A maker of warehouse equipment wants a mobile robot with an arm that picks goods from shelves. Its customers are parts stores where people walk long aisles for single small items. The robot drives itself along the aisle, takes boxed or bagged goods from open trays on either side, and collects them in a tote it carries. People work in the same aisles, so it must notice them, stop on contact, and have stop buttons within reach on both sides. Some customers will try their own grippers, so a standard tool face must stay free while the picking tool is fitted.

The maker assembles small series. It has a general machine shop, and suppliers for castings, forgings, mouldings, formed plastics, printed parts, sheet metal, gears, electronics and finishing.

| Need | Target or limit |
|---|---|
| Volume | 50 robots a year |
| Goods | up to 1 kg each |
| Load on the arm | 4 kg, tool included |
| Reach, shoulder joint to last wrist joint | at least 850 mm |
| Tool face | ISO 9409-1-50-4-M6 |
| Tote carried | 276 x 190 x 110 mm, in a tray of 384 x 296 mm; 100 N |
| Height of the tote's floor | 900 to 1,150 mm |
| Length and width, without the arm | 800 x 650 mm |
| Turning circle, without the arm | 850 mm |
| Mass | 180 kg |
| Speed | at least 1.2 m/s |
| Stop from full speed, level floor | within 0.7 m |
| Floor | ramps of 1:12; sills of 10 mm, forwards and backwards |
| Stability | no tipping with the loaded arm stretched any way |
| Work on one charge; recharge | 5 h; within 8 h |
| Arm, dust and splashes | IP54 |

The designer's answer:

**1. What the aisle asks for**

Three cases size the machine: the arm stretched level with 4 kg, the foot of a 1:12 ramp, and a 10 mm sill. I estimate 175 kg for the whole robot, 73 of them in bought units, 29 in counterweights and 73 in all other parts, and calculate driving and braking with that.

**2. The arm stands at the nose, the tote behind it**

The shoulder sweeps a radius of about 235 mm at the height of the tote. The tote's surround is 318 mm long. With the arm in the middle, 553 mm would be needed behind its axis, and half the permitted length is only 400. So the arm's axis goes 265 mm ahead of the wheels, and the surround starts 245 mm behind that axis.

The price is a load hung over the nose. Three things answer it:
- The arm's battery, its controller and the vision computer stand at the rear of the cabinet.
- Two steel blocks stand over each rear caster. The one on the caster's outrigger measures 120 x 100 x 100 mm: 1.2 dm³ x 7.85 = 9.4 kg. The one on the cabinet's floor measures 40 x 112 x 150 mm: 0.67 dm³ x 7.85 = 5.3 kg. All four weigh 29.4 kg; with 20 kg less, J2's drive could lift the casters of one side.
- A milled wedge and a 12 mm brow plate carry the overhanging deck under the foot.

**3. Two driven wheels at mid-length, on springs**

The farthest fixed point lies about 371 mm from the middle of the axle, so the robot turns in 742 mm. An axle 210 mm further back would need over 1,100 mm. Four 75 mm casters stand round the 200 mm drive wheels.

At the foot of a ramp, a rigid axle would hang about 9 mm clear: 210 x 0.083 / 2. Each wheel therefore sits on a trailing arm that drops 10.5 mm and rises 12. The spring gives 2.9 N/mm x 57 mm = 165 N. Through levers of 206 and 144 mm, and with the drive's own weight, that puts about 300 N on the tyre.

The pivot is 78 mm above the floor, so traction changes this load. At a friction of 0.6:
- Driving ahead: 300 x 144 / (144 - 0.6 x 78) = 444 N.
- Braking: 300 x 144 / (144 + 0.6 x 78) = 226 N.

A 10 mm sill asks each caster for 0.93 of its load. With 20 kg of the counterweights on the rear casters and the rest shared evenly front and rear, the rear pair needs about 475 N ahead, against 533 N of traction. With 10 kg in the tote it needs about 550 N, so the robot must arrive at a roll: 20 N over 25 mm take 0.5 J, and 0.2 m/s brings 185 x 0.2² / 2 = 3.7 J. In reverse it needs about 680 N against 271 N even with an empty tote, so the robot can't back over it. A leading arm would only swap the two directions, and springs that press each wheel down with over 555 N would add 2 x 255 x 0.174 = 89 N m towards tipping sideways. So I ask the buyer before release: may the robot turn round and take sills nose first, or must drives and casters change?

A wheel needs 7.1 N m on the ramp (175 x 9.81 x 0.083 x 0.1 / 2) and 27 N m at full traction. The 200 W, 25:1 gearmotor gives 13 N m rated and 35 peak.

**4. Six joints from two sizes of module**

The links are 429 and 411.5 mm long, and the last wrist joint lies another 106 mm out: 947 mm in all.

- **J1 to J3.** At J2, 4 kg at 947 mm takes 37 N m. With the arm's own weight I estimate 126 N m, to be tested. A 1.7 N m motor through 101:1 gives 172 N m before losses, which I rate at 130, with 155 peak. The reducer is good for 140 N m on average.
- **J4 to J6.** The cup lies at most 364 mm from J4, 288 from J5 and 180 from J6. Four kilograms there take 14, 11 and 7 N m. The small module gives 24 N m rated and 54 peak.

Crossed rollers in each reducer carry the link. The motor has two bearings of its own.

**5. Joints that come apart without losing their stiffness**

A large coupling is a 13 mm spigot in a 96 mm socket. Sixteen M4 countersunk screws lean by 8° and draw the faces together with about 7.8 kN. On a mean radius of 51.5 mm the faces stay shut up to 7,800 x 0.0515 / 2 = 200 N m, above the 155 N m peak. A dowel in an open keyway sets the angle, and a silicone band hides the screws.

The brake is a pin that drops into a notched ring on a friction clutch. In a large joint it slips at about 220 N m: above the drive's peak, below the gear's 369 N m shock limit, but also above the 200 N m that a coupling bears before its faces part. So the large clutches need a weaker spring before release.

**6. Wires through the middle, hose outside**

Power and data run from board to board through hollow shafts. The rotor turns 101 times for each turn of the joint, so a tube fixed to the output shields the wires from it. A tie or a gland at each end keeps their twist away from the plugs.

Together, the vacuum hose and camera cables are too thick for these shafts. They run outside in tied loops, and a conduit covers them on the upper arm.

**7. A suction finger beside the tool face**

Jaws need space beside each item, and packed trays have none. A 30 mm cup at half an atmosphere pulls 707 mm² x 0.05 = 35 N, for goods of 10 N.

The cup hangs 180 mm beside J6 on an arm clamped round the end module. That leaves the ISO face bare. The 3D camera is fixed to J6's housing, so it stays still while the finger turns.

At the first slot of the 11 mm tool arm, 25 N on the cup gives 25 x 90 / 242 = 9 MPa.

**8. Two batteries and one chain of stops**

At 24 V the arm's 1,300 W peak would draw 54 A through the joints; at 48 V it draws 27. The arm therefore has its own 48 V, 20 Ah battery beside the base's 24 V, 72 Ah one. Together they hold about 2,690 Wh, or 6 h at 430 W. The 150 W charger needs 960 / 150 = 6.4 h, about 7 with losses.

Both stop buttons, one within reach on each side at a height of 959 mm, and the hand stick feed a two-channel controller. It brakes arm and base under power, then opens two contactors in series. Lasers watch the floor and both sides. The bumper presses four switches at 1.5 mm, and steel stops end its travel at 4 mm. Braking at 1.55 m/s², the robot can stop within those 2.5 mm only from 0.09 m/s. The nose therefore needs a deeper, soft bumper, and a speed near people to match it.

**9. How fifty a year are made**

- **Joint housings, links and elbow:** sand-cast A356, machined at the fits. The shoulder shares the large housing's casting.
- **Motor cans, end shields, flanges and shafts:** turned. Bearing seats on the shafts are ground.
- **Chassis, brackets and panels:** laser-cut and bent, aluminium or steel.
- **Cabinet frame:** sawn 30 x 30 aluminium profile with sprung slot nuts, so the shelves can be moved.
- **Counterweights:** sawn from steel bar, drilled and tapped.
- **Nose, bumper, rear skin and battery door:** vacuum-formed ABS, as they curve two ways. The side skins curve one way and are bent from flat sheet.
- **Caps, louvres, finger shells, cable liners and cable collars:** sintered PA12, which needs no tool for hollow shapes.
- **Bought:** gearmotors, casters, reducers, frameless motors, bearings, batteries, lasers, controllers, pump and valve.

**10. Order of assembly and service**

1. Join walls, shelf, outriggers and counterweights to the floor plate.
2. Build each drive on the bench and fit it from the side; add casters and wall strut.
3. Fit the bumper, battery, top plate and main laser.
4. Add the cabinet frame with its two counterweights, then its equipment, the deck and the shelves.
5. Build each joint on the bench, then join the arm from the foot outward, threading the wires.
6. Fit tool, caps, camera and hose.
7. Close with panels, skins and tote surround.

The base battery slides out at the rear once the magnetic door, the bar behind it and six screws are off and its two plugs are out. The cabinet's rear panel comes off rearward after two latches and four screws. Its aerial's cable, though, lets it back only about 60 mm, and still needs a plug at the aerial.

**11. Check against the brief**

- **Volume:** the processes suit 50 a year; not costed.
- **Goods, 1 kg:** met by calculation; porous bags to be tested.
- **Arm load, 4 kg:** about 126 of 130 N m at J2 by estimate; to be tested. Two cases go over the rating but should stay under the 155 N m peak: 4 kg besides the tool needs about 132, and all 4 kg hung at the cup, up to 1,204 mm from J2, adds up to 10. How long the motor can hold these without overheating has to be worked out, and the controller must keep to that time.
- **Reach:** met, 947 mm.
- **Tool face:** met and free, but the valve beside it keeps a gripper within 56 mm of the axis on that side.
- **Tote:** the tray fits the 400 x 312 mm surround; 100 N to be tested.
- **Tote floor:** met, about 1,015 mm.
- **Size:** met, 710 x 586 mm over deck, rear skin and laser guards.
- **Turning circle:** met, 742 mm.
- **Mass:** 175 kg estimated, with the counterweights, only 5 under the limit; to be weighed.
- **Speed:** met, 1.2 m/s; the motors could do 1.35.
- **Stop:** 271 N / 175 kg = 1.55 m/s², so 0.59 m, or 0.62 m with 10 kg in the tote, at a friction of 0.6. At 1.35 m/s that leaves 0.06 s for the robot to react, which laser and controller can use up. So from the first run, the core's software holds it to 1.2 m/s: 1.2² / (2 x 1.46) = 0.49 m leaves 0.17 s; to be tested.
- **Ramp:** met by wheel travel and torque.
- **Sill:** met ahead by calculation, with a full tote only at a roll; missed in reverse.
- **Stability:** to be tested. With only 9.4 kg of counterweights, I estimate, 41 N m would be left before the rear casters lift, but only 17 to 32 before those of one side do. J2's drive can add 155 - 126 = 29 as the arm starts or stops, so the counterweights hold 20 kg more: 20 x 9.81 x 0.174 = 34 N m. After a power cut, J2's brake can add 220 - 126 = 94 for a moment as it catches the moving arm, against 17 + 34 = 51 left, so the robot could tip. J2's weaker clutch spring must therefore let it slip by 126 + 51 = 177 N m, and the tipping test must include that. The robot travels with its arm folded.
- **Charge:** 6 h of work, as the core switches the arm's charger so that both batteries empty together. Left on, it could drain the base's battery in 1,728 / 430 = 4 h. 7 h to refill. To be tested.
- **IP54:** gaskets and lip seals are provided; to be tested.

One more need is missed, stopping on contact, and two other points stay open. Only the nose has a bumper; at the sides and rear the robot relies on lasers and sonars to notice people. To stop on contact there, it needs pressure-sensitive strips on the stop chain before release; their depth and its reversing speed have to be worked out. The model still lacks these strips. The arm has no contact sensor either; whether its motor currents show a touch early enough has to be worked out. The arm can reach its own cabinet, and the camera frame meets J4 near 150° of J5, so the arm's controller limits both. The finger's screw heads pass under J5 with little more than 1 mm; a sum of tolerances and flexing must show that this is enough, or the heads must be sunk.

design.py (build123d, millimetres) builds the pieces and their assembly, and ends with product, the parts list, where each made piece names the folder of its shop programs. Its other words: bodies: what moves as one, the first standing still; joins: how the copies of a body hold; joints: a tree, each at 0 in the pose drawn; stops: copies that meet at the end of a range; couples: gears, screws, belts and cables; rolls: how it runs on the floor; springs: their two ends; order: each copy with the way it comes from, and how far; show: about six seconds of the product at work; along: threaded on before the wire is fixed; carries: the load of its use; yearly: how many are made in a year; spec: the ratings, loads, sizes and flows of such a product; drives: what moves each axis; tools: tool points with their payload; harnesses: wires and cables with their ends, holds and runs, cut to length. Part 1 of 5:

FILE: design.py
"""Shelf-picking mobile manipulator: a self-navigating base, an equipment cabinet, a six-axis arm and a suction tool."""
import math
from collections import defaultdict
from contextlib import contextmanager
from types import SimpleNamespace

from build123d import *

# ---- Base skins. The nose points to -y.
SKIN, SKIRT_Z, SKIN_TOP, DRAFT = 3, 46, 376, 3
SIDE_X, SKIRT_X, BELT_Z, SHOULDER_Z, LEAN = 247, 241, 130, 240, 9.5
NOSE_Y, TAIL_Y, BOW_R, BOW_ANGLE, BOW_FLAT = 348, 352, 410, 23, 20
SLOT_Z, SLOT_END, DOOR_TOP = (178, 221), -112, 262
FRONT_SEAM = [(SKIRT_Z, 228), (SLOT_Z[0], 247), (SHOULDER_Z, 238), (SKIN_TOP, 178)]  # height, distance from the axle
REAR_SEAM = [(SKIRT_Z, 232), (SHOULDER_Z, 262), (SKIN_TOP, 250)]
NOSE_TUCK, LOW_TUCK, BUMPER_TUCK = 170, 223, 225  # where the end skins stop, inside the side skins
SKIN_PLAY, BUMPER_PLAY = 0.5, 3
NOTCH_W, NOTCH_TOP = 240, 84
HATCH = [(132, SKIN_TOP), (150, 333)]
DISC_D, DISC_Z, DISC_X, BEZEL_D, BEZEL_H, LAMP_BOARD_D, LAMP_PCD, LAMP_PLUG = 200, 200, 250, 208, 19, 130, 80, 45
MAGNET_D, MAGNET_H, TAB_Z, NOSE_TAB_Z, LOW_MAGNET_Z = 16, 4, 352, 256, 148
PEG_D, PEG_PITCH, NOSE_SPREAD, TAIL_SPREAD = 6, 30, 17, 9  # pegs carry the skins, and magnets draw them home

# ---- Chassis
FLOOR_Z, PLATE, BASE_TOP = 59, 6, 377
WALL_X, WALL, WALL_Y, WALL_STEP, WALL_FLANGE = 98, 4, (-280, 296), -185, 32
WHEEL_D, WHEEL_W, TRACK, AXLE_D = 200, 50, 406, 17
GEAR_X, GEAR_W, GEAR_BOLTS, CRADLE_X, STEEL = 169, 60, ((-20, 20), (-26, 26)), (104, 173), 4
# Each wheel presses with 300 N. At a friction of 0.6 its trailing arm makes that 445 N when it drives ahead, for a sill of 10, which it takes ahead only,
# and 226 N when it brakes: 0.5 m from 1.2 m/s on the level and 1.1 m loaded down a 1:12 ramp, both inside the main laser's field.
# On that ramp it stands down to a friction of 0.29. It travels with the arm folded
PIVOT_Y, PIVOT_Z, PIVOT_D, SPRING_Y, SPRING_D, SPRING_WIRE, SPRING_L, SPRING_FREE, SPRING_COILS = -144, -22, 12, 62, 25, 3, 120, 177, 26
YOKE_W, YOKE_T, YOKE_H, YOKE_SCREWS, STRUT_AT = 32, 14, 50, (11, 38), (-104, 58)  # a second cheek carries the pivot's outer end, and a strut ties the walls beside it
CRADLE_Z, BUMP, DROOP, WASHER = -40, 18, 16, 2
DROOP_HOLE = 12  # passes the droop screw over the whole swing, and leaves a land for the spring guide to stop on
SOCKET_H = 3  # collar round the socket of a bought unit
SWING = (4.18, 4.8)  # degrees of droop, for the foot of a 1:12 ramp, and of bump
CASTER_X, CASTER_Y, CASTER_H, CASTER_D, TRAIL, OUTRIGGER, CASTER_HOLES = 174, 210, 168, 75, 15, 6, (-25, 25)
WEIGHT_X, WEIGHT, WEIGHT_SCREW_X = 164, (120, 100, 100), 126  # counterweights for the arm, over the rear casters
CAB_WEIGHT_X, CAB_WEIGHT, CAB_WEIGHT_SCREWS = 167, (40, 112, 150), (-36, 36)  # two more above them, beside the arm's battery
LASER_Y, ROOF_Z, ROOF, CORE_Z = -262, 227, 3, 260
BUMPER_Z, MOUNT_X, SWITCH_X, BOBBIN, CROSS = (100, 150), 38, 68, 20, 3
BUMPER_TRAVEL, BUMPER_STOP_D, BUMPER_STOP_X, BUMPER_STOP_Z = 4, 10, 74, (85, 165)  # four stops stand round the switches, which trip at 1.5 and bottom at 5.5
WELL = (-62, 62, 15, 125)  # cable opening over the core

# ---- Cabinet
CAB_X, CAB_FRONT, CAB_REAR, CAB_BOW, CAB_BOW_R, PANEL = 222, 258, 262, 33, 370, 2
CAB_Z = BASE_TOP + PLATE
FRONT_Z, DECK_Z, DECK, TOTE_Z, TOTE_DECK = (386, 861), 938, 12, 1013, 6
POST, POST_X, POST_Y, STUB_X, STUB_Y = 30, 205, (-228, -6, 201), 150, (-85, 235)
BROW_Y, BROW_X, BROW, BROW_Z, BAR_Z, BAR_H, WEDGE_W, WEDGE_Y = -296, 149, 12, 866, 894, 48, 88, -358
POD_X, POD_Z, POD_Y, POD_STEP, POD_R = 240, 530, (-108, 2, 235), 930, 14
POD_SPACER = POD_X - CAB_X - 2 * PANEL
LOUVRE_Y, LOUVRE_Z, LOUVRE_W, LOUVRE_H, LOUVRE_T, BLADE, BLADES = -122, 522, 164, 326, 16, 61, 5
RAIL_Y, RAIL_W, RAIL_H = (-246, -16), 15, 35
SCANNER_AT, STOP_AT, LATCH_AT, AERIAL_AT = (135, 733), (-42, 959), (247, 812), (247, 966)  # y, z on the sides
FAN_Z, FAN, FAN_PITCH, SHELF_Z = 690, 120, 105, (590, 775)
CHEEK_X, CHEEK_Y, CHEEK_H, CHEEK_GAP, CHEEK_SLOPE = (119, 212), (-290, -255, -112), 72, 8, 22
CHEEK_FEET = [(134, -250), (180, -128), (134, -128)]
SCREEN_X, SCREEN_Y, SCREEN_Z, SCREEN = 203, (-20, 298), (1019, 1245), 3
GUIDE_Y, GUIDE_H, CLIP_W, CLIP_H, CLIP_FOOT = (72, 296), 42, 42, 36, 21

# ---- Arm
ARM_Y, SHOULDER_H, UPPER_ARM, FOREARM, ELBOW_OFFSET, WRIST, FLANGE_Z = -265, 145, 429, 411.5, 130, 106, 113
POSE = (20, 21, -115, 33, -13, -37)
RANGES = (270, 180, 155, 180, 180, 270)
FOOT_D, FOOT_H, FOOT_PCD, FOOT_PAD, SCALLOP_D, SCALLOP_R, COLLAR_D, GLAND_Z = 178, 76, 150, 12, 37, 79, 116, 28
ELBOW_FACE, ELBOW_BACK, ELBOW_ROUND, ELBOW_NECK = 61, -53, 54, 74
UPPER_WAIST, FORE_WAIST, ELBOW_WALL = 84, 66, 5
SPIGOT, SOCKET_DEPTH, RING_SCREWS, BAND, GAP, LEAD_IN = 13, 13.5, 8, 1, 1, 0.5
PILOT, FIT, LOOSE = 0.02, 0.08, 0.4  # play across a pilot that centres, a sliding fit, and a rim that must not touch
# A coupling's sixteen screws lean, and so draw its faces together with 7.8 kN (wrist: 4.4): these stay shut up to 200 N m (80) of bending.
# Friction under the screws carries 400 N m (160) of torque; one dowel in an open keyway clocks the two pieces
DRAW_ANGLE, DRAW_SCREWS, BAND_EDGE = 8, (15, 30), 2.6
KEY_D, KEY_L, KEY_Z, KEY_ANGLE, KEYWAY_W, KEYWAY_DEPTH = 4, 8, 6.5, 90, 4.2, 2.5
# A joint's z is its axis
LARGE = SimpleNamespace(name="Large", d=120, front=-68, back=50, slope=10, trim=5, top=83, neck=77, neck_d=110, socket=96, collar=102,
                        gear_d=110, gear_face=-58, gear_back=-31, gear_pcd=102, out_d=86, out_pcd=77, pilot=68, pitch_d=64, screw=4,
                        flange=5, ledge=14, throat=94, can_d=93, can_pcd=86.5, stator_d=80, stator_end=12, gap_d=50, shaft=25, shaft_bore=22, tube=20, liner=13,
                        groove=23.9, clip_back=3, shim_d=35, screw_row=6.8, link_wall=4, brake_angle=145, notch=(34, -15, 16),
                        bearing="6805", bearing_d=37, seal_d=32, ring_d=40, cap_pcd=104, crown=78, board_d=93, blend=3, band=11.5, rated=130, peak=155, speed=180)
SMALL = SimpleNamespace(name="Small", d=90, front=-49, back=37, slope=10, trim=8, top=79, neck=56, neck_d=80, socket=68, collar=72,
                        gear_d=80, gear_face=-44, gear_back=-22, gear_pcd=73.5, out_d=60, out_pcd=54, pilot=47, pitch_d=43, screw=3,
                        flange=4, ledge=12, throat=67, can_d=66, can_pcd=58, stator_d=50, stator_end=11, gap_d=32, shaft=20, shaft_bore=16, tube=14, liner=9,
                        groove=19, clip_back=2.6, shim_d=28, screw_row=5.2, link_wall=3.5, brake_angle=115, notch=(22.5, -11, 15),
                        bearing="6804", bearing_d=32, seal_d=26, ring_d=34, cap_pcd=76, crown=56, board_d=78, blend=1.5, band=7.8, rated=24, peak=54, speed=225)
# A cap's seam rises toward the neck, by no more than lets the drill enter its face. The last joint's is square, for the sensor plate
LAST = SimpleNamespace(**vars(SMALL) | dict(name="Wrist", back=44, slope=0))
REAR_LEDGE, CROWN_H, CAP_THREAD = 10, 2, 5
PLUG_WAY = [(10, -24), (39.5, -10, 6.5), (39.5, 10, 6.5), (10, 24)]  # through a small housing's rear ledge, for a JST VH plug of 15.8 x 8.5 x 12.5
CAN_END, SHIELD_TOP, RATCHET_Z, RATCHET, BOARD_Z, BOARD = 15, 24, 27, 3, 48, 1.6
CLUTCH_SPRING, SHIM, CIRCLIP, CIRCLIP_OFFSET, GROOVE_W, RING_H, RING_LIP, BUSH_L = 2.5, 1, 1.2, 0.6, 1.3, 4, 1, 8  # circlip grooves to DIN 471
CIRCLIP_Z = RATCHET_Z + RATCHET + CLUTCH_SPRING + SHIM
SHAFT_END = CIRCLIP_Z + CIRCLIP + RING_H
RING_Z = (SHAFT_END - RING_H, SHAFT_END + 1)
TIGHT = 0.02  # dowel reamers: under size to press, over size to slip
GEAR_PILOT, TUBE_SEAT, TUBE_RELIEF = 1.8, 11, 0.3  # the tube runs 0.19 clear of its bush, and the pilots between them add up to 0.07
TONGUE, TONGUE_W, TONGUE_L, TIE_AT, COLLAR_H = 3, 4, 10.5, 6.5, 2.5  # a tongue at each end of the hollow shaft takes a tie round the bus
SINK_W, SINK_Y, SINK_LIP, SINK_FOOT, GAP_PAD, GAP_PAD_SET = 20, (12, 23, 32, 44), 2, 3, 1, 0.8  # heat block under a large drive's bridges
BEARING_W, SEAL_W, GASKET, CAP_WALL, NOTCHES, PIN_D, PIN_STROKE, RATIO = 7, 4, 2, 2, 6, 3, 3, 101
GASKET_SHEET, CAP_STOP_D, LINER_COLLAR = 3, 6.6, 1.5  # the caps' stops leave the closed-cell gasket squeezed by a third
STANDOFF_ANGLES, READER_ANGLE, LEAD_ANGLE = (60, 180, 300), 245, 25

# ---- Wrist sensor, end module and tool
SENSOR, SENSOR_Y, FRAME_W, FRAME_H, PROJECTOR = (108, 28, 48), -130, 136, 64, (100, 44, 68)
END_D, END_BOTTOM, LIGHT_H, TOOL_BOARD_D, TOOL_BOARD_Z, TOOL_BOARD_PCD = 90, -97, 4, 64, -98, 52
TOOL_PCD, TOOL_PILOT, TOOL_BOSS = 50, 31.5, 63  # ISO 9409-1-50-4-M6
VALVE_X = 68
TOOL_Z, TOOL_ARM_W, TOOL_ARM_T, FINGER_X, FINGER_W, FINGER_L, SPINE, STEM_L, CUP_D, CUP_H = -63, 32, 11, 180, 68, 114, 12, 34, 30, 18
FINGER_PLATE, FINGER_POCKET = (54, 34, 1.5), TOOL_ARM_T + 2
FINGER_RIM = 2  # low enough to swing under J5's cap and trim ring
TOOL_PIN, TOOL_PIN_L = 4, 10

UP, DOWN, FORE, AFT, CUT = (0, 0, 1), (0, 0, -1), (0, -1, 0), (0, 1, 0), Mode.SUBTRACT
LEFT, RIGHT = (1, 0, 0), (-1, 0, 0)
SIDES = {"Left": 1, "Right": -1}
PITCH = {2.5: 0.45, 3: 0.5, 4: 0.7, 5: 0.8, 6: 1, 8: 1.25, 10: 1.5}
CLEAR = {2.2: 2.6, 2.5: 2.9, 2.9: 3.2, 3: 3.4, 3.5: 4, 4: 4.5, 5: 5.5, 6: 6.6, 8: 9, 10: 11}
STANDARDS = {"Cap screw": "ISO4762", "Button screw": "ISO7380", "Sunk screw": "ISO10642", "Set screw": "ISO4026", "Tapping screw": "TAPPING",
             "Nut": "ISO4032", "Clinch nut": "CLINCH"}
HEADS = {"Cap screw": {2.5: (4.5, 2.5), 3: (5.5, 3), 4: (7, 4), 5: (8.5, 5), 6: (10, 6), 8: (13, 8), 10: (16, 10)},
         "Button screw": {3: (5.7, 1.65), 4: (7.6, 2.2), 5: (9.5, 2.75), 6: (10.5, 3.3), 8: (14, 4.4), 10: (17.5, 5.5)},
         "Sunk screw": {3: (6.72, 1.86), 4: (8.96, 2.48), 5: (11.2, 3.1), 6: (13.44, 3.72)},
         "Tapping screw": {2.2: (4.2, 1.8), 2.9: (5.5, 2.4), 3.5: (6.7, 2.9)}}
NUTS = {4: (7, 3.2), 8: (13, 6.8), 10: (16, 8.4)}
CLINCH = {4: (7.9, 2, 5.4), 5: (8.7, 2, 6.4), 6: (11, 4, 8.7)}


# ======== Features that many pieces share
def sin(angle):
    return math.sin(math.radians(angle))


def cos(angle):
    return math.cos(math.radians(angle))


def tan(angle):
    return math.tan(math.radians(angle))


def facing(at, z, x=None):
    return Plane(origin=at, x_dir=x, z_dir=z).location


def point(frame, *at):
    return [round(v, 4) for v in (frame * Pos(*at)).position]


def way(frame, *direction):
    return [round(v, 7) for v in (frame * Pos(*direction)).position - frame.position]


def polar(r, angle, z):
    return r * cos(angle), r * sin(angle), z


def ring_of(frame, pcd, z, count, start=0):
    return [frame * Rot(0, 0, start + 360 * k / count) * Pos(pcd / 2, 0, z) for k in range(count)]


def grid(frame, xs, ys, z=0):
    return [frame * Pos(x, y, z) for x in xs for y in ys]


def both(half):
    """The whole of an outline that is symmetric about its second axis."""
    return [*half, *((-p[0], *p[1:]) for p in reversed(half) if p[0])]


def outline(points, plane=Plane.XY):
    """A sketch through corners (u, v) or (u, v, radius)."""
    corners = []
    for before, here, after in zip([points[-1], *points], points, [*points[1:], points[0]]):
        p = Vector(here[:2])
        a, b = (Vector(before[:2]) - p).normalized(), (Vector(after[:2]) - p).normalized()
        half = a.get_angle(b) / 2
        r = here[2] if len(here) > 2 else 0
        corners.append((p + a * (r / tan(half)), p + (a + b).normalized() * (r / sin(half) - r), p + b * (r / tan(half))) if r else (p,))
    with BuildSketch(plane) as sketch:
        with BuildLine():
            for corner, following in zip(corners, [*corners[1:], corners[0]]):
                if len(corner) > 1:
                    ThreePointArc(*corner)
                if (following[0] - corner[-1]).length > 1e-6:
                    Line(corner[-1], following[0])
        make_face()
    return sketch.sketch


def beside(points, distance):
    """An open run of corners moved to its left, with the radii that then belong to it."""
    out = []
    for k, here in enumerate(points):
        p = Vector(here[:2])
        a = (p - Vector(points[k - 1][:2]) if k else Vector(points[1][:2]) - p).normalized()
        b = (Vector(points[k + 1][:2]) - p).normalized() if k < len(points) - 1 else a
        q = p + Vector(-a.Y - b.Y, a.X + b.X) * (distance / (1 + a.dot(b)))
        out.append((q.X, q.Y, *(r - math.copysign(1, a.cross(b).Z) * distance for r in here[2:])))
    return out


def prism(points, start, end, axis="z", mode=Mode.ADD):
    """Extrudes an outline in (x, y), (y, z) or (x, z) from start to end along the remaining axis."""
    plane, direction = {"z": (Plane.XY.offset(start), UP), "x": (Plane.YZ.offset(start), (1, 0, 0)), "y": (Plane.XZ.offset(-start), AFT)}[axis]
    extrude(outline(points, plane), end - start, dir=direction, mode=mode)


def bent(face, thickness, start, end, axis):
    """Bent sheet whose metal lies to the left of the given face line."""
    prism([*face, *reversed(beside(face, thickness))], start, end, axis)


def box(u0, u1, v0, v1, r=0):
    return [(u0, v0, r), (u1, v0, r), (u1, v1, r), (u0, v1, r)]


def block(x0, x1, y0, y1, z0, z1, r=0, mode=Mode.ADD):
    prism(box(x0, x1, y0, y1, r), z0, z1, "z", mode)


def rod(d, z0, z1, at=Location(), mode=Mode.ADD):
    with Locations(at * Pos(0, 0, (z0 + z1) / 2)):
        Cylinder(d / 2, abs(z1 - z0), mode=mode)


def hexagon(flats, z0, z1, mode=Mode.ADD):
    prism([polar(flats / 2 / cos(30), 60 * k, 0) for k in range(6)], z0, z1, "z", mode)


def chamfered(profile):
    """A turned profile (r, z) or (r, z, chamfer) as plain corners."""
    out = []
    for before, here, after in zip([profile[-1], *profile], profile, [*profile[1:], profile[0]]):
        p = Vector(here[:2])
        out += [tuple(p + (Vector(q[:2]) - p).normalized() * here[2])[:2] for q in (before, after)] if len(here) > 2 else [here]
    return out


def spun(profile, at=Location(), mode=Mode.ADD):
    """Revolves an outline (r, z) or (r, z, radius) about the z axis of a frame."""
    revolve(at * outline(profile, Plane.XZ), Axis(at), mode=mode)


def turned(profile, at=Location(), mode=Mode.ADD):
    spun(chamfered(profile), at, mode)


def sleeve(d, bore, z0, z1, edge=0):
    return [(r / 2, z, *([edge] if edge else [])) for r, z in ((bore, z0), (d, z0), (d, z1), (bore, z1))]


def make_ring(d, bore, height, edge=0):
    with BuildPart() as part:
        turned(sleeve(d, bore, 0, height, edge))
    return part.part


def handed(side):
    if side < 0:
        mirror(about=Plane.YZ, mode=Mode.REPLACE)


KEYWAY = box(-SPIGOT - KEYWAY_W, KEY_D / 2 + 0.5 - KEY_Z, -KEYWAY_W / 2, KEYWAY_W / 2, KEYWAY_W / 2)  # x = 0 is the spigot's shoulder


def drill(piece):
    """Cuts the holes and keyways that the piece's fasteners ask for, and the sockets of a bought unit."""
    for at, (w, h) in SOCKETS[piece]:
        for grow, z0, mode in ((1.5, -SOCKET_H - 1, Mode.ADD), (0.2, 1 - SOCKET_H, CUT)):
            a, b = w / 2 + grow, (h or w) / 2 + grow
            extrude(outline(box(-a, a, -b, b, 0 if h else a), Plane(at).offset(z0)), -z0, dir=Plane(at).z_dir, mode=mode)
    cutters = []
    for h in HOLES[piece]:
        r, end = (h.tap if h.tap and h.through else h.d) / 2, h.depth + (0.6 if h.through else 0)
        profile = [(r, -0.6)]
        if h.sink:
            profile = [(0.7 * h.sink, -0.2 * h.sink), (r, h.sink / 2 - r)]
        if h.recess:
            profile = [(h.recess[0] / 2, -h.recess[1] - 0.6), (h.recess[0] / 2, 0), (r, 0)]
        if h.tap and not h.through:
            profile = [(h.tap / 2, -0.6), (h.tap / 2, h.thread), (r, h.thread)]
        section = outline([(0, profile[0][1]), *profile, (r, end), (0, end if h.through else end + r * tan(31))], Plane.XZ)
        cutters.append(facing(h.at, h.along) * Solid.revolve(section.face(), 360, Axis.Z))
    if cutters:
        add(cutters, mode=CUT)
    for at in KEYWAYS[piece]:
        extrude(outline(KEYWAY, Plane(at)), KEYWAY_DEPTH + 1, dir=Plane(at).z_dir, mode=CUT)


# ======== Fasteners
def screw_size(name):
    kind, _, size = name.rpartition(" ")
    return (kind, *map(float, size.lstrip("M").split("x")))


def make_screw(name):
    kind, d, length = screw_size(name)
    head, high = (d, 0) if kind == "Set screw" else HEADS[kind][d]
    top = {"Cap screw": [(d / 2, 0), (head / 2, 0), (head / 2, 0.9 * high), (0.45 * head, high)],
           "Button screw": [(d / 2, 0), (head / 2, 0), (head / 2, 0.15 * high), (0.42 * head, 0.62 * high, head / 3), (0.21 * head, high)],
           "Tapping screw": [(d / 2, 0), (head / 2, 0), (head / 2, 0.58 * high), (0.33 * head, high)],
           "Sunk screw": [(d / 2, -high), (head / 2, 0)], "Set screw": [(d / 2, 0)]}[kind]
    tip = [(0.1 * d, -length), (d / 2, 0.8 * d - length)] if kind == "Tapping screw" else [(0.4 * d, -length), (d / 2, 0.1 * d - length)]
    with BuildPart() as part:
        spun([(0, -length), *tip, *top, (0, top[-1][1])])
        hexagon(d * {"Cap screw": 0.8, "Set screw": 0.5}.get(kind, 0.6), top[-1][1] - 0.4 * d, top[-1][1], CUT)
    return part.part


def make_nut(d):
    with BuildPart() as part:
        hexagon(NUTS[d][0], 0, NUTS[d][1])
        Hole(d / 2)
    return part.part


def make_clinch_nut(d):
    body, high, shank = CLINCH[d]
    with BuildPart() as part:
        rod(body, 0, high)
        rod(shank, -0.9, 0)
        Hole(d / 2)
    return part.part


def make_slot_nut():
    with BuildPart() as part:  # for a slot of 8; z = 0 is the profile's face
        prism(both([(3.9, -0.5), (3.9, -2.2), (7.5, -2.2), (7.5, -4), (4.5, -7)]), -9, 9, "x")
        Hole(3)
        with Locations((6, 0, -7)):  # the sprung ball presses on the slot's floor and keeps the nut where it is put
            Sphere(2)
    return part.part


def make_pin(d, length):
    with BuildPart() as part:
        turned([(0, 0), (d / 2, 0, 0.2), (d / 2, length, 0.2), (0, length)])
    return part.part


def make_standoff(length):
    with BuildPart() as part:  # M3, stud below and socket above
        hexagon(5, 0, length)
        rod(3, -14, 0)
        rod(3, length - 8, length, mode=CUT)
    return part.part


def make_pillar(piece, flats, length):
    with BuildPart() as part:
        hexagon(flats, 0, length)
        drill(piece)
    return part.part


# ======== Arm: housings and links
ALONG_X = facing((0, 0, 0), (1, 0, 0), UP)


def socket_profile(d, face):
    return [(0, face - SOCKET_DEPTH), (d / 2, face - SOCKET_DEPTH), (d / 2, face - LEAD_IN), (d / 2 + LEAD_IN, face), (0, face)]


def blend(part, radius):
    fillet([e for e in part.edges() if e.geom_type not in (GeomType.LINE, GeomType.CIRCLE)], radius)


def cap_seam(j, lift=0):
    """The plane of a housing's back, or one that lies so far above it; its origin is on the axis."""
    return Pos(0, 0, j.back + lift / cos(j.slope)) * Rot(0, -j.slope, 0)


def over_seam(j, x, lift=0):
    return j.back + x * tan(j.slope) + lift / cos(j.slope)


def housing_skin(j, stock=0):
    with BuildPart() as part:
        rod(j.d, j.front, j.top, Rot(0, 0, 180))
        rod(j.neck_d, 0, j.neck, ALONG_X)
        blend(part, j.blend)
        split(bisect_by=Plane(cap_seam(j, stock)), keep=Keep.BOTTOM)
    return part.part


def housing_room(j, stock=0):
    """The inside of a joint housing; with stock, as its core leaves it."""
    r, throat, seat = j.gear_d / 2, j.throat / 2 - stock, j.gear_back + j.flange
    with BuildPart() as belly:
        spun([(0, seat + j.ledge), (r, seat + j.ledge, 3), (r, j.top), (0, j.top)], Rot(0, 0, 180))
        split(bisect_by=Plane(cap_seam(j, -REAR_LEDGE)), keep=Keep.BOTTOM)
        fillet(belly.faces().sort_by(Axis.Z)[-1].edges(), 3)
    with BuildPart() as part:
        rod(j.socket - 5, 0, j.neck + 1, ALONG_X)
        rod(j.d - 1, j.front, seat + j.ledge + 4, Rot(0, 0, 180), CUT)
        block(0, 15, -r, r, j.front, j.top, mode=CUT)
        spun([(0, j.front - 1), (r - stock, j.front - 1), (r - stock, seat - stock), (throat, seat - stock), (throat, j.top), (0, j.top)], Rot(0, 0, 180))
        add(belly.part)
        split(bisect_by=Plane(cap_seam(j, 1)), keep=Keep.BOTTOM)
    return part.part


def make_housing(j, piece):
    with BuildPart() as part:
        add(housing_skin(j))
        add(housing_room(j), mode=CUT)
        spun(socket_profile(j.socket, j.neck), ALONG_X, CUT)
        spun(socket_profile(j.gear_d, -j.front), Rot(0, 180, 0), CUT)
        if j is not LARGE:
            prism(PLUG_WAY, SHIELD_TOP, j.top, mode=CUT)
        drill(piece)
    return part.part


def link_sizes(j):
    """Length between the shoulders, and the waist."""
    return (UPPER_ARM - 2 * j.neck, UPPER_WAIST) if j is LARGE else (FOREARM - ELBOW_NECK - j.neck, FORE_WAIST)


def waisted(end, waist, length):
    """A solid of revolution with the given end profile at both ends and one arc between them."""
    far = [(r, length - z) for r, z in end]
    with BuildPart() as part:
        with BuildSketch(Plane.XZ):
            with BuildLine():
                Polyline(*reversed(end), *far)
                ThreePointArc(end[-1], (waist / 2, length / 2), far[-1])
            make_face()
        revolve(axis=Axis.Z)
    return part.part


def link_room(j, past=1):
    length, waist = link_sizes(j)
    r = j.socket / 2 - 9
    return waisted([(0, -SPIGOT - past), (r, -SPIGOT - past), (r, 4), (j.neck_d / 2 - j.link_wall - (j.neck_d - waist) / 8, 20)], waist - 2 * j.link_wall, length)


def make_link(j, piece):
    length, waist = link_sizes(j)
    r = (j.socket - FIT) / 2
    with BuildPart() as part:
        add(waisted([(0, -SPIGOT), (r - LEAD_IN, -SPIGOT), (r, LEAD_IN - SPIGOT), (r, 0), (j.neck_d / 2, 0)], waist, length))
        add(link_room(j), mode=CUT)
        drill(piece)
    return part.part


def elbow_skin():
    r, neck = COLLAR_D / 2, SMALL.neck_d / 2
    with BuildPart() as part:
        spun([(0, ELBOW_BACK), (r, ELBOW_BACK + 2, ELBOW_ROUND), (r, ELBOW_FACE), (0, ELBOW_FACE)], Rot(0, 0, 180))
        spun([(0, 20), (neck + 7, 20), (neck, ELBOW_NECK - 11), (neck, ELBOW_NECK), (0, ELBOW_NECK)], ALONG_X)
        blend(part, 4)
    return part.part


def elbow_room():
    r, mouth = COLLAR_D / 2 - ELBOW_WALL, (LARGE.socket - 5) / 2
    with BuildPart() as part:
        spun([(0, ELBOW_BACK + ELBOW_WALL), (r, ELBOW_BACK + ELBOW_WALL + 2, ELBOW_ROUND - ELBOW_WALL), (r, ELBOW_FACE - 26),
              (mouth, ELBOW_FACE - 16), (mouth, ELBOW_FACE + 1), (0, ELBOW_FACE + 1)], Rot(0, 0, 180))
        rod(SMALL.socket - 5, 0, ELBOW_NECK + 1, ALONG_X)
    return part.part


def make_elbow():
    with BuildPart() as part:
        add(elbow_skin())
        add(elbow_room(), mode=CUT)
        spun(socket_profile(LARGE.socket, ELBOW_FACE), mode=CUT)
        spun(socket_profile(SMALL.socket, ELBOW_NECK), ALONG_X, CUT)
        drill("Elbow")
    return part.part


FOOT_BORE, GLAND_FACE, FOOT_CONE = 108, 64, FOOT_H - 14.5
FOOT_PROFILE = [(FOOT_BORE / 2, 0, LEAD_IN), (FOOT_D / 2, 0, LEAD_IN), (FOOT_D / 2, 6), (COLLAR_D / 2 + 2, FOOT_CONE), (COLLAR_D / 2, FOOT_CONE),
                (COLLAR_D / 2, FOOT_H), (LARGE.socket / 2, FOOT_H, LEAD_IN), (LARGE.socket / 2, FOOT_H - 18), (FOOT_BORE / 2, FOOT_H - 28)]


def make_foot():
    with BuildPart() as part:
        turned(FOOT_PROFILE)
        with BuildSketch(Plane.XY.offset(FOOT_PAD)):
            with PolarLocations(SCALLOP_R + SCALLOP_D / 2, 4, 45):
                SlotCenterToCenter(SCALLOP_D, SCALLOP_D)
        extrude(amount=FOOT_H, mode=CUT)
        rod(28, GLAND_FACE, FOOT_D, facing((0, 0, GLAND_Z), AFT), CUT)
        drill("Foot")
    return part.part


def cap_screws(j):
    return [at.position for at in ring_of(Location(), j.cap_pcd, 0, 4, 45)]


def lugged_ring(j, height):
    """As long as the sloping seam that it lies on, with a lug at each cap screw."""
    longer, reach = j.d / cos(j.slope) - j.d, (j.d - j.cap_pcd) / 2 - 2
    for r, mode in ((j.d / 2, Mode.ADD), (j.d / 2 - 4, CUT)):
        block(-r - longer / 2, r + longer / 2, -r, r, 0, height, r, mode)
    for k, p in enumerate(cap_screws(j)):
        at = Pos(p.X / cos(j.slope), p.Y) * Rot(0, 0, 45 + 90 * k)
        extrude(outline([(reach, -5), (reach, 5), (-5, 5, 5), (-5, -5, 5)], Plane(at)), height, dir=UP)


def make_trim(j, piece, height):
    with BuildPart() as part:
        lugged_ring(j, height)
        drill(piece)
    return part.part


def make_band(j, d, outside=0):
    return make_ring(outside or d + 2 * BAND, d - BAND, j.band)


def make_cap(j):
    r, low, crown, brim, rim = j.d / 2, j.back - 12, j.crown / 2, j.top - CROWN_H, j.d / 15
    with BuildPart() as room:
        spun([(0, low), (r - CAP_WALL, low), (r - CAP_WALL, brim - 1 - CAP_WALL, rim - CAP_WALL), (crown - CAP_WALL, brim - 1 - CAP_WALL), (crown - 5, j.top - CAP_WALL), (0, j.top - CAP_WALL)])
        with BuildSketch():
            with PolarLocations(j.cap_pcd / 2 + 6, 4, 45):
                SlotCenterToCenter(12, 10)
        extrude(amount=j.top, mode=CUT)
    with BuildPart() as part:  # a rounded brim, a groove, and the raised disc
        spun([(0, low), (r, low), (r, brim - 1, rim), (crown + 3, brim), (crown + 2, brim - 1), (crown, brim - 1), (crown, j.top - 1), (crown - 1, j.top), (0, j.top)])
        add(room.part, mode=CUT)
        split(bisect_by=Plane(cap_seam(j, j.trim + GASKET)))
        for p in cap_screws(j):
            rod(CAP_STOP_D, low, brim - rim, Pos(p))
        split(bisect_by=Plane(cap_seam(j, j.trim)))
        drill(f"{j.name} cap")
    return part.part


# ======== Arm: the drive inside each joint
def tube_seat(j):
    return j.front - GAP - SPIGOT + TUBE_SEAT


def flange_profile(j):
    face, shoulder, seat, r = j.front - GAP - SPIGOT, j.front - GAP, tube_seat(j), j.tube / 2  # a light press holds the bonded tube square
    spigot, pilot, track = (j.socket - FIT) / 2, (j.pilot - PILOT) / 2, j.front + SEAL_W + LEAD_IN
    return [(j.tube / 2 + 8, face, 2), (spigot, face, LEAD_IN), (spigot, shoulder), (j.collar / 2, shoulder),
            (j.collar / 2, track, 0.7), (j.out_d / 2, track), (j.out_d / 2, j.gear_face), (pilot, j.gear_face),
            (pilot, j.gear_face + 2, LEAD_IN), (r, j.gear_face + 2, LEAD_IN), (r, seat), (r - 1, seat), (r - 1, seat - 3, 1.5), (j.tube / 2 + 8, seat - 3)]


def can_profile(j):
    g, seat = j.gear_back, j.bearing_d / 2 - 0.01  # N7 seat
    pilot, rim = (j.out_d - PILOT) / 2, (j.gear_d - LOOSE) / 2  # the reducer alone centres the can, and with it the wave generator
    return [(j.seal_d / 2, g, LEAD_IN), (pilot - 3, g), (pilot - 3, g - GEAR_PILOT), (pilot, g - GEAR_PILOT, 0.3), (pilot, g), (rim, g), (rim, g + j.flange, LEAD_IN),
            (j.can_d / 2, g + j.flange), (j.can_d / 2, CAN_END, LEAD_IN), (j.stator_d / 2, CAN_END, LEAD_IN), (j.stator_d / 2, g + 13), (seat, g + 13, LEAD_IN),
            (seat, g + 5), (j.shaft / 2 + 2.5, g + 5), (j.shaft / 2 + 2.5, g + SEAL_W), (j.seal_d / 2, g + SEAL_W)]


def shield_profile(j):
    pilot, seat = (j.stator_d - PILOT) / 2, (j.bearing_d + PILOT) / 2  # the bearing is bonded under its spring's preload
    return [(seat, CAN_END - 2, LEAD_IN), (pilot, CAN_END - 2, LEAD_IN), (pilot, CAN_END), (j.can_d / 2, CAN_END), (j.can_d / 2, SHIELD_TOP, LEAD_IN if j is LARGE else 1.2),
            (j.shaft / 2 + 3, SHIELD_TOP), (j.shaft / 2 + 3, SHIELD_TOP - 1), (seat, SHIELD_TOP - 1)]


def shaft_profile(j, bore, stock=0):
    r, mid, nose = j.shaft / 2 + 0.005 + stock, j.shaft / 2 + 1.5, j.gear_face + 3  # k5 seats
    return [(bore / 2, nose), (r, nose, LEAD_IN + stock), (r, j.gear_back + 12), (mid, j.gear_back + 12), (mid, CAN_END, 0.3), (r, CAN_END),
            (r, SHAFT_END, LEAD_IN + stock), (bore / 2, SHAFT_END)]


def make_rotor_shaft(j):
    with BuildPart() as part:
        turned(shaft_profile(j, j.shaft_bore))
        turned(sleeve(j.shaft + 1, j.groove, CIRCLIP_Z, CIRCLIP_Z + GROOVE_W), mode=CUT)
        chamfer(part.edges().group_by(Axis.Z)[-1].sort_by(SortBy.RADIUS)[0], 0.3)
    return part.part


def make_circlip(j):
    with BuildPart() as part:  # widest at its back, so that it opens evenly
        rod(j.groove + 2 * (j.clip_back - CIRCLIP_OFFSET), 0, CIRCLIP, Pos(-CIRCLIP_OFFSET, 0))
        Hole(j.groove / 2)
        block(0, j.shaft, -1, 1, 0, CIRCLIP, mode=CUT)
    return part.part


def output_ring_profile(j):
    r = j.tube / 2  # its lip stops on the tube's end
    return [(r, 0, 0.3), (j.ring_d / 2, 0, 0.3), (j.ring_d / 2, RING_H + RING_LIP, 0.3), (r - 0.9, RING_H + RING_LIP), (r - 0.9, RING_H), (r, RING_H)]


def make_drive_pin():
    with BuildPart() as part:  # a thread in its end draws it out
        add(make_pin(TOOL_PIN, TOOL_PIN_L))
        rod(0.6 * TOOL_PIN, TOOL_PIN_L - 4, TOOL_PIN_L, mode=CUT)
    return part.part


def clutch_profile(j):
    r, z = j.shaft / 2, CAN_END + BEARING_W
    return [(r + 0.04, z), (r + 1.75, z), (r + 1.75, RATCHET_Z - 2), (r + 3.5, RATCHET_Z - 2), (r + 3.5, RATCHET_Z, 0.3), (r + 0.04, RATCHET_Z, 0.3)]


def make_turned(piece, profile):
    with BuildPart() as part:
        turned(profile)
        drill(piece)
    return part.part


def tube_length(j):
    return RING_Z[1] + RING_H - tube_seat(j) - LINER_COLLAR


def tube_skin(j):
    """The cable tube's outside: a seat at each end, and a relief where it passes the bush."""
    seat, relief, end = (j.tube + TIGHT) / 2, (j.tube - TUBE_RELIEF) / 2, tube_length(j) - RING_H
    return [(seat, 0), (seat, end - BUSH_L - 4), (relief, end - BUSH_L - 3), (relief, end - 0.8), (seat, end), (seat, tube_length(j))]


def make_cable_tube(j):
    with BuildPart() as part:
        turned([*tube_skin(j), (j.tube / 2 - 1, tube_length(j)), (j.tube / 2 - 1, 0)])
    return part.part


def tongue_face(j):
    return j.tube / 2 - 1.2 - TONGUE


def tongue(j, at):
    """Stands on a frame, on its +x side; the tie lies in its waist."""
    x, waist = tongue_face(j), (TIE_AT - 2, TIE_AT + 2)
    with BuildPart() as post:
        prism(both([(TONGUE_W, -1), (TONGUE_W, waist[0]), (TONGUE_W / 2, waist[0], 1), (TONGUE_W / 2, waist[1], 1), (TONGUE_W, waist[1]), (TONGUE_W, TONGUE_L)]), x, x + TONGUE, "x")
        prism([(x + 1, -1), (x + TONGUE, -1), (x + TONGUE, TONGUE_L), (x, TONGUE_L, 1), (x, 0)], -TONGUE_W, TONGUE_W, "y", Mode.INTERSECT)
        rod(2 * (x + TONGUE) - 0.1, -1, TONGUE_L, mode=Mode.INTERSECT)
    add(at * post.part)


def make_cable_liner(j):
    r, end = j.tube / 2 - 0.2, LINER_COLLAR + tube_length(j) + RING_LIP + 1
    with BuildPart() as part:  # the tube traps its collar in the flange
        turned([(j.liner / 2, 0, LEAD_IN), (r, 0), (r, LINER_COLLAR), (r - 1, LINER_COLLAR), (r - 1, end, LEAD_IN), (j.liner / 2, end, LEAD_IN)])
        tongue(j, Rot(0, 180, 0))
    return part.part


def board_hole(j, play=0):
    """The drive board's middle hole: its flat keeps the cable collar from turning."""
    r = j.tube / 2 + 1 - play
    with BuildSketch() as sketch:
        Circle(r)
        with Locations((1 - 2 * r, 0)):
            Rectangle(2 * r, 2 * r, mode=CUT)
    return sketch.sketch


def make_cable_collar(j):
    with BuildPart() as part:
        extrude(board_hole(j, 0.1), BOARD)
        rod(j.tube + 3.6, BOARD, BOARD + COLLAR_H)
        turned([(0, 0), (j.liner / 2 + 1, 0), (j.liner / 2, 1), (j.liner / 2, BOARD + COLLAR_H), (0, BOARD + COLLAR_H)], mode=CUT)
        tongue(j, Pos(0, 0, BOARD + COLLAR_H))
    return part.part


def make_heat_block():
    (lip, inner, outer, toe), top = SINK_Y, BOARD_Z - SHIELD_TOP - GAP_PAD_SET
    with BuildPart() as part:  # x points outward and y to the board. At rated torque the bridges lose 4 W, and stay within 20 K of the end shield
        prism([(inner, 0), (toe, 0), (toe, SINK_FOOT), (outer, SINK_FOOT, 3.5), (outer, top), (lip, top), (lip, top - SINK_LIP), (inner, top - SINK_LIP, 3.5)], -SINK_W / 2, SINK_W / 2)
        drill("Heat block")
    return part.part


def make_gap_pad():
    with BuildPart() as part:
        block(-SINK_W / 2, SINK_W / 2, SINK_Y[0], SINK_Y[2], 0, GAP_PAD)
    return part.part


def make_ratchet(j):
    with BuildPart() as part:
        with BuildSketch():
            Circle(j.ring_d / 2)
            Circle(j.shaft / 2 + 0.15, mode=CUT)
            with PolarLocations(j.ring_d / 2, NOTCHES, j.brake_angle):
                RectangleRounded(6, 9, 1, mode=CUT)
        extrude(amount=RATCHET)
    return part.part


def make_flexspline(j):
    r, rim, z = j.pitch_d / 2, j.gear_d / 2 - PILOT, j.gear_face + 3
    with BuildPart() as part:  # hat-shaped cup, with the outer ring of the crossed roller bearing
        spun([(r - 1, z), (r - 0.1, z), (r - 0.1, j.gear_back - 3), (j.out_d / 2 + 0.05, j.gear_back - 3), (j.out_d / 2 + 0.05, z), (rim, z),
              (rim, j.gear_back), (j.out_d / 2, j.gear_back), (j.out_d / 2, j.gear_back - 2), (r - 1, j.gear_back - 2)])
        turned(sleeve(j.out_d + 4.1, j.out_d, z + 5.95, z + 12.05), mode=CUT)
        drill(f"{j.name} flexspline")
    return part.part


def make_circular_spline(j):
    with BuildPart() as part:  # with the inner ring and the rollers of the output bearing
        turned(sleeve(j.out_d, j.pitch_d, j.gear_face, j.gear_back - 4))
        turned(sleeve(j.out_d + 4, j.out_d - 2, j.gear_face + 9, j.gear_face + 15))
        rod(j.pilot, j.gear_face, j.gear_face + 2.5, mode=CUT)
        drill(f"{j.name} circular spline")
    return part.part


def make_wave_generator(j):
    with BuildPart() as part:
        rod(j.pitch_d - 2.1, j.gear_face + 3, j.gear_face + 12)
        rod(j.shaft + 10, j.gear_face + 12, j.gear_face + 19)
        Hole(j.shaft / 2 + 0.015)
        drill(f"{j.name} wave generator")
    return part.part


def make_stator(j):
    start = j.gear_back + 13
    with BuildPart() as part:  # 18 slots, potted
        turned(sleeve(j.stator_d - 0.05, j.gap_d + 1, start, j.stator_end))
        with BuildSketch(Plane.XY.offset(start)):
            with PolarLocations(j.gap_d / 2, 18):
                Rectangle(5, 1.5)
        extrude(amount=j.stator_end - start, mode=CUT)
    return part.part


def make_lip_seal(d, shaft):
    r, lip = d / 2, shaft / 2
    with BuildPart() as part:
        spun([(lip + 0.6, 0), (r, 0), (r, SEAL_W), (r - 1, SEAL_W), (r - 1, 1), (lip + 1.4, 1), (lip + 0.9, 3.5), (lip, 3.5), (lip, 2.5)])
    return part.part


def eared(depth, height):
    block(0, depth, -5, 5, 0, height)
    block(0, 7, -11.5, 11.5, 0, 2, 1)


PIN_AXIS = facing((0, 0, RATCHET_Z + RATCHET / 2 - SHIELD_TOP), (1, 0, 0))


def make_brake_solenoid():
    with BuildPart() as part:
        eared(13, 9)
        rod(PIN_D + 0.1, 0, 6, PIN_AXIS, CUT)
        rod(6.1, 8 - PIN_STROKE, 12, PIN_AXIS, CUT)
        drill("Brake solenoid")
    return part.part


def make_brake_pin():
    with BuildPart() as part:  # held clear of the ratchet; its spring is inside the solenoid
        rod(PIN_D, -1.5, 8, PIN_AXIS)
        rod(6, 8, 12, PIN_AXIS)
    return part.part


def make_encoder_head():
    with BuildPart() as part:  # reads both rings
        eared(7, RING_Z[1] + 4 - SHIELD_TOP)
        drill("Encoder head")
    return part.part


ENCODER_NETS = ["+3V3", "GND", "ENC_A", "ENC_B", "ENC_CLK", "ENC_DATA"]
BUS = {"Large": ["+48V", "GND", "CANH", "CANL", "+48V", "GND"], "Small": ["+48V", "GND", "CANH", "CANL"]}
WRIST_FEED = "+48V_WRIST"  # fused, on a seventh pin of the large boards' axis header


def drive_plugs(j):
    """Middle and turn of each header on a drive board."""
    r = j.board_d / 2
    return {"neck": (j.tube / 2 + 8, -2, 90), "axis": (-r / 2 - 1, -1, 90), "motor": (r / 2 - 3, r / 3 + 1, 0), "brake": (-11, r - 7, 0), "encoder": (0, 16 - r, 0)}


def make_drive_board(j):
    with BuildPart() as part:
        with BuildSketch():
            Circle(j.board_d / 2)
            add(board_hole(j), mode=CUT)
            add(outline(box(j.notch[0], j.d, *j.notch[1:], 3)), mode=CUT)  # the bus comes up here from the neck, with its plug on
            with PolarLocations(j.board_d / 2, 2, 90):
                RectangleRounded(22, 12, 3, mode=CUT)
            if j is SMALL:
                with PolarLocations(j.cap_pcd / 2, 4, 45):
                    Circle(6, mode=CUT)
        extrude(amount=BOARD)
        drill(f"{j.name} drive board")
    return part.part


# ======== Wrist sensor, end module and tool
END_TOP = SMALL.front - GAP
END_PROFILE = [(SMALL.socket / 2, END_BOTTOM, LEAD_IN), (END_D / 2, END_BOTTOM), (END_D / 2, END_TOP, LEAD_IN), (SMALL.socket / 2, END_TOP, LEAD_IN)]
FLANGE_PROFILE = [(0, 6 - FLANGE_Z), (TOOL_PILOT / 2, 6 - FLANGE_Z), (TOOL_PILOT / 2, -FLANGE_Z, LEAD_IN), (TOOL_BOSS / 2, -FLANGE_Z, LEAD_IN),
                  (TOOL_BOSS / 2, 2 - FLANGE_Z), (END_D / 2, 2 - FLANGE_Z, 1.5), (END_D / 2, END_BOTTOM - LIGHT_H), (0, END_BOTTOM - LIGHT_H)]
LIGHT_PROFILE, FLANGE_SCREW_PCD = sleeve(END_D, SMALL.socket, 0, LIGHT_H - 0.1), 79  # steel spacers through the ring take the screws' force
END_PORT_Z, END_PORT_FACE, END_PORTS = -79, 43, (60, 105, -55, 150)
PORT_NETS, PORT_PLUG_R = (["FREE", "GND"], ["POINT", "GND"], ["+24V", "VALVE", "GND", "VACUUM"]), 17
PROJECTOR_Y = SENSOR_Y + SENSOR[1] + 4
PROJECTOR_TOP = LAST.back


def make_disc(piece, d, height):
    with BuildPart() as part:
        rod(d, 0, height)
        drill(piece)
    return part.part


def make_end_port(head, high, bore=0):
    with BuildPart() as part:  # M8 x 1 panel thread
        turned([(0, -10), (4, -10), (4, 0), (head / 2, 0), (head / 2, high, 0.6), (0, high)])
        if bore:
            rod(bore, 0.5, high, mode=CUT)
    return part.part


def make_sensor_plate():
    with BuildPart() as part:  # takes the place of the last joint's trim ring
        prism(both([(26, -30), (32, PROJECTOR_Y + 34, 8), (32, PROJECTOR_Y + 12, 4)]), 0, SMALL.trim)
        lugged_ring(LAST, SMALL.trim)
        drill("Sensor plate")
    return part.part


def make_sensor_processor():
    w, d, h = PROJECTOR
    with BuildPart() as part:
        block(-w / 2, w / 2, 0, d, -h, 0, 4)
        with BuildSketch(Plane.XY.offset(-h)):
            with Locations((0, d / 2)), GridLocations(9, 0, 10, 1):
                Rectangle(4, d)
        extrude(amount=6, mode=CUT)
        drill("Sensor processor")
    return part.part


def make_sensor_head():
    w, d, h = SENSOR
    with BuildPart() as part:
        prism(box(-w / 2, w / 2, -h / 2, h / 2, 5), 0, d, "y")
        chamfer(part.edges().group_by(Axis.Y)[0], 1)
        prism(box(-13, 9, -11, 11, 2), 0, 1.5, "y", CUT)
        block(-10, 10, d, d + 4, -5, 5)  # docks into the processor
        drill("Sensor head")
    return part.part


def make_sensor_window():
    with BuildPart() as part:
        prism(box(-13, 9, -11, 11, 2), 0.3, 1.5, "y")
    return part.part


def make_sensor_frame():
    (w, d, h), side, back = SENSOR, PROJECTOR[0] / 2, SENSOR[1] + 4
    with BuildPart() as part:
        prism(box(-FRAME_W / 2, FRAME_W / 2, -FRAME_H / 2, FRAME_H / 2, 7), 3, back, "y")
        fillet(part.edges().group_by(Axis.Y)[0], 3)
        for s in (1, -1):
            prism([(s * side, -28), (s * (side + 11), -28, 3), (s * (side + 11), PROJECTOR_TOP + 6, 6), (s * (side - 16), PROJECTOR_TOP + 6, 3),
                   (s * (side - 16), PROJECTOR_TOP + 0.4), (s * side, PROJECTOR_TOP + 0.4)], back - 4, back + 22, "y")
            block(s * (side - 1), s * (side + 12), back + 4, back + 14, -8, 24, mode=CUT)
            block(s * w / 2, s * FRAME_W, 7, d, -18, 10, mode=CUT)
        prism(box(-w / 2 - 0.4, w / 2 + 0.4, -h / 2 - 0.4, h / 2 + 0.4, 5), 0, d, "y", CUT)
        block(w / 2, FRAME_W, 0, d, -18, 12, mode=CUT)
        block(-30, 30, d, back, -15, 15, mode=CUT)
        drill("Sensor frame")
    return part.part


CLAMP_X, CLAMP_W, CLAMP_WALL, SLIT = -56, 22, 4, 2


def make_tool_arm():
    with BuildPart() as part:
        with BuildSketch():
            Circle(END_D / 2 + CLAMP_WALL)
            add(outline(box(0, FINGER_X + 26, -TOOL_ARM_W / 2, TOOL_ARM_W / 2, 5)))
            add(outline(box(CLAMP_X - 7, 0, -CLAMP_W / 2, CLAMP_W / 2, 2)))
            fillet([v for v in vertices() if abs(math.hypot(v.X, v.Y) - END_D / 2 - CLAMP_WALL) < 0.01 and abs(v.Y) > 1], 5.5)
            Circle(END_D / 2 + 0.02, mode=CUT)
            with Locations((114, 0)), GridLocations(21, 0, 3, 1):
                RectangleRounded(17, 20, 5.5, mode=CUT)
        extrude(amount=TOOL_ARM_T)
        block(CLAMP_X - 8, 0, -SLIT / 2, SLIT / 2, 0, TOOL_ARM_T, mode=CUT)
        drill("Tool arm")
    return part.part


def make_finger_cap():
    w, d, _ = FINGER_PLATE
    with BuildPart() as part:
        block(-FINGER_W / 2 + 2, FINGER_W / 2 - 2, -23, 23, 0, FINGER_POCKET + FINGER_RIM, 4)
        block(-FINGER_W, 26.4, -TOOL_ARM_W / 2 - 0.4, TOOL_ARM_W / 2 + 0.4, 0, TOOL_ARM_T, mode=CUT)
        block(-w / 2 - 0.5, w / 2 + 0.5, -d / 2 - 0.5, d / 2 + 0.5, FINGER_POCKET, FINGER_POCKET + FINGER_RIM, 2, CUT)
        drill("Finger cap")
    return part.part


def make_finger_plate():
    w, d, t = FINGER_PLATE
    with BuildPart() as part:  # spreads the screws' force over the printed cap
        block(-w / 2, w / 2, -d / 2, d / 2, 0, t, 2)
        drill("Finger plate")
    return part.part


def make_finger_spine():
    with BuildPart() as part:
        prism(both([(26, 0), (26, -62, 10), (11, 4 - FINGER_L, 3)]), -SPINE / 2, SPINE / 2, "y")
        prism(box(-13, 13, -70, -34, 6), -SPINE, SPINE, "y", CUT)
        drill("Finger spine")
    return part.part


def finger_body(wall):
    half = FINGER_W / 2 - wall
    with BuildPart() as part:
        prism(both([(half - 2, -wall), (half + 2, -60, 24 - wall), (half - 17, wall - FINGER_L, 18 - wall)]), SPINE / 2, 40, "y")
        prism([(0, 1), (23 - wall, 1), (23 - wall, -26 - 0.7 * wall, 3 + wall), (35 - wall, -31 - 0.7 * wall, 5 - wall), (25 - wall, -FINGER_L - 1), (0, -FINGER_L - 1)],
              -FINGER_W, FINGER_W, "x", Mode.INTERSECT)
    return part.part


SHELL_PEGS, SHELL_PEG_D = [(5, -22), (5, -82)], 4.7

def make_finger_shell():
    with BuildPart() as part:
        add(finger_body(0))
        with BuildPart(mode=CUT):
            add(finger_body(2))
            for x, z in SHELL_PEGS:
                rod(11, 0, 40, facing((x, 0, z), AFT), CUT)
        for x, z in SHELL_PEGS:
            turned([(0, -2), (SHELL_PEG_D / 2, -2, LEAD_IN), (SHELL_PEG_D / 2, SPINE), (0, SPINE)], facing((x, 0, z), AFT))
    return part.part


def make_cup_holder():
    with BuildPart() as part:  # M6 stud, side port, M5 cup thread
        hexagon(12, -STEM_L, 14 - STEM_L)
        rod(9, 14 - STEM_L, 0)
        rod(6, 0, 10)
        rod(8, 0, 13, facing((0, 0, 9 - STEM_L), (-1, 0, 0)))
        rod(2.5, 0, 13, facing((0, 0, 9 - STEM_L), (-1, 0, 0)), CUT)
        rod(3, -STEM_L, 11 - STEM_L, mode=CUT)
        rod(5, -STEM_L, 6 - STEM_L, mode=CUT)
    return part.part


def make_suction_cup():
    r = CUP_D / 2
    with BuildPart() as part:
        spun([(1.2, 5), (2.5, 5), (2.5, 0), (6, 0), (6, -5), (r - 3, -8, 1), (7, -12, 1), (r, 1 - CUP_H), (r, -CUP_H), (r - 1.5, -CUP_H), (4, -13), (4, -4), (1.2, -4)])
    return part.part


VENT = facing((0, -13, -25), FORE)


def make_vacuum_valve():
    with BuildPart() as part:  # three ports: cup, pump and vent
        block(-12, 12, -13, 13, -58, 0, 2)
        prism(box(-8, 8, -52, -26, 1), 12, 13, "y", CUT)  # the switch's display
        for z, bore in ((-16, 2.5), (-34, 4)):
            rod(10, 12, 18, facing((0, 0, z), LEFT))
            rod(bore, 8, 18, facing((0, 0, z), LEFT), CUT)
        drill("Vacuum valve")
    return part.part


def make_vent_filter():
    with BuildPart() as part:  # air enters through its sintered cone
        rod(5, -4, 0)
        hexagon(8, 0, 3)
        turned([(0, 3), (3.5, 3), (2.5, 9), (0, 9)])
        rod(2.5, -4, 7.5, mode=CUT)
    return part.part


def make_gland():
    with BuildPart() as part:  # M16 x 1.5
        rod(16, -8, 0)
        hexagon(20, 0, 5)
        spun([(0, 5), (9.5, 5), (9.5, 22, 5), (0, 22)])
        Hole(2.5)  # the seal, drawn down on the sleeved bus
    return part.part


STRAP, PACK_D, SADDLE_H = 1.3, 11.5, 8
STRAPS = {  # across the link, across the cables or their conduit, and how far these stand off
    "Large strap": (LARGE.neck_d + 2 * BAND, 19, 13), "Small strap": (SMALL.neck_d + 2 * BAND, PACK_D, 24)}


def make_strap(piece):
    d, eye, lift = STRAPS[piece]
    with BuildPart() as part:  # one tie round the link, and one through its saddle round the cables
        with BuildSketch():
            Circle(d / 2 + STRAP)
            add(outline(box(d / 2 - 1, d / 2 + lift, -3, 3)))
            with Locations((d / 2 + lift, 0)):
                Circle(eye / 2 + STRAP)
                Circle(eye / 2, mode=CUT)
            Circle(d / 2, mode=CUT)
        extrude(amount=2.4, both=True)
    return part.part


def make_tie_saddle():
    with BuildPart() as part:  # its screw lies under the tie
        block(-7, 7, -6, 6, 0, SADDLE_H, 1)
        block(-2.6, 2.6, -6, 6, 4.6, SADDLE_H - 1.4, mode=CUT)
        rod(6.2, 2, SADDLE_H, mode=CUT)
        Hole(CLEAR[3] / 2)
    return part.part


def make_tie_mount():
    with BuildPart() as part:
        block(-6, 6, -5, 5, 0, 4.5, 1)
        block(-2.6, 2.6, -5, 5, 1, 3.2, mode=CUT)
    return part.part


# ======== Base: skins
def between(table, z):
    (z0, a), (z1, b) = next((pair for pair in zip(table, table[1:]) if z <= pair[1][0]), table[-2:])
    return a + (b - a) * (z - z0) / (z1 - z0)


def side_x(z):
    return between([(SKIRT_Z, SKIRT_X), (BELT_Z, SIDE_X), (SHOULDER_Z, SIDE_X), (SKIN_TOP, SIDE_X - (SKIN_TOP - SHOULDER_Z) * tan(LEAN))], z)


def end_line(z, tip, seam, tuck, inset=0, play=SKIN_PLAY):
    """The plan of an end skin at a height, bow toward +y: an arc, two facets, and ends that tuck into the side skins."""
    r, y = BOW_R - SIDE_X + side_x(z), between(seam, z) + 3
    x, centre = side_x(z) - SKIN - play, tip - BOW_R
    crease = (r * sin(BOW_ANGLE) + BOW_FLAT * cos(BOW_ANGLE), centre + r * cos(BOW_ANGLE) - BOW_FLAT * sin(BOW_ANGLE), 24)
    return beside(both([(x, tuck), (x - (y - tuck) * tan(DRAFT), y, 16), crease, (0, centre + r / cos(BOW_ANGLE), r)]), inset)


ROLL = [(0, 2), (4, 0.6), (9, 0)]  # an edge that rolls inward: distance from the edge, inset
END_SKINS = {
    "Nose": (NOSE_Y, FRONT_SEAM, NOSE_TUCK, [*((SLOT_Z[1] + d, i) for d, i in ROLL), (SHOULDER_Z, 0), (SKIN_TOP, 0)]),
    "Bumper": (NOSE_Y, FRONT_SEAM, BUMPER_TUCK, [(SKIRT_Z, 0), (BELT_Z, 0), *((SLOT_Z[0] - d, i) for d, i in reversed(ROLL))]),
    "Rear skin": (TAIL_Y, REAR_SEAM, LOW_TUCK, [(DOOR_TOP + 2, 0), (SKIN_TOP, 0)]),
    "Battery door": (TAIL_Y, REAR_SEAM, LOW_TUCK, [(SKIRT_Z, 0), (BELT_Z, 0), (SHOULDER_Z, 0), (DOOR_TOP, 0)])}


def end_body(piece, wall=0, past=0, beyond=0):
    """All that an end skin encloses, less a wall; it may run past the open side and beyond both edges."""
    tip, seam, tuck, levels = END_SKINS[piece]
    rows = [(z, end_line(z, tip, seam, tuck, inset + wall, BUMPER_PLAY if piece == "Bumper" else SKIN_PLAY)) for z, inset in levels]
    if beyond:
        rows = [(rows[0][0] - beyond, rows[0][1]), *rows, (rows[-1][0] + beyond, rows[-1][1])]
    with BuildPart() as part:
        loft([outline([(line[0][0] + past * tan(DRAFT), tuck - past), *line[1:-1], (line[-1][0] - past * tan(DRAFT), tuck - past)], Plane.XY.offset(z))
              for z, line in rows], ruled=True)
    return part.part


NOTCH = both([(NOTCH_W / 2 + 3, SKIRT_Z - 10), (NOTCH_W / 2 - 10, NOTCH_TOP, 16)])
SONAR_X, SONAR_Z, SONAR_D = 113, (180, 212), 22


def make_end_skin(piece):
    with BuildPart() as part:
        add(end_body(piece))
        add(end_body(piece, SKIN, 1, 1), mode=CUT)
        if piece == "Bumper":
            prism(NOTCH, LOW_TUCK, NOSE_Y + 1, "y", CUT)
        drill(piece)
    return part.part


SIDE_LINE = [(side_x(SKIRT_Z - 10), SKIRT_Z - 10), (SIDE_X, BELT_Z, 200), (SIDE_X, SHOULDER_Z, 60), (side_x(SKIN_TOP + 10), SKIN_TOP + 10)]
SIDE_EDGE = [(-FRONT_SEAM[0][1], SKIRT_Z), (REAR_SEAM[0][1], SKIRT_Z), (REAR_SEAM[1][1], SHOULDER_Z, 200), (between(REAR_SEAM, HATCH[1][1]), HATCH[1][1]),
             (*HATCH[1], 10), HATCH[0], (-FRONT_SEAM[3][1], SKIN_TOP), (-FRONT_SEAM[2][1], SHOULDER_Z, 40), (-between(FRONT_SEAM, SLOT_Z[1]), SLOT_Z[1], 4),
             (SLOT_END, SLOT_Z[1], 7), (SLOT_END, SLOT_Z[0], 7), (-FRONT_SEAM[1][1], SLOT_Z[0], 4)]
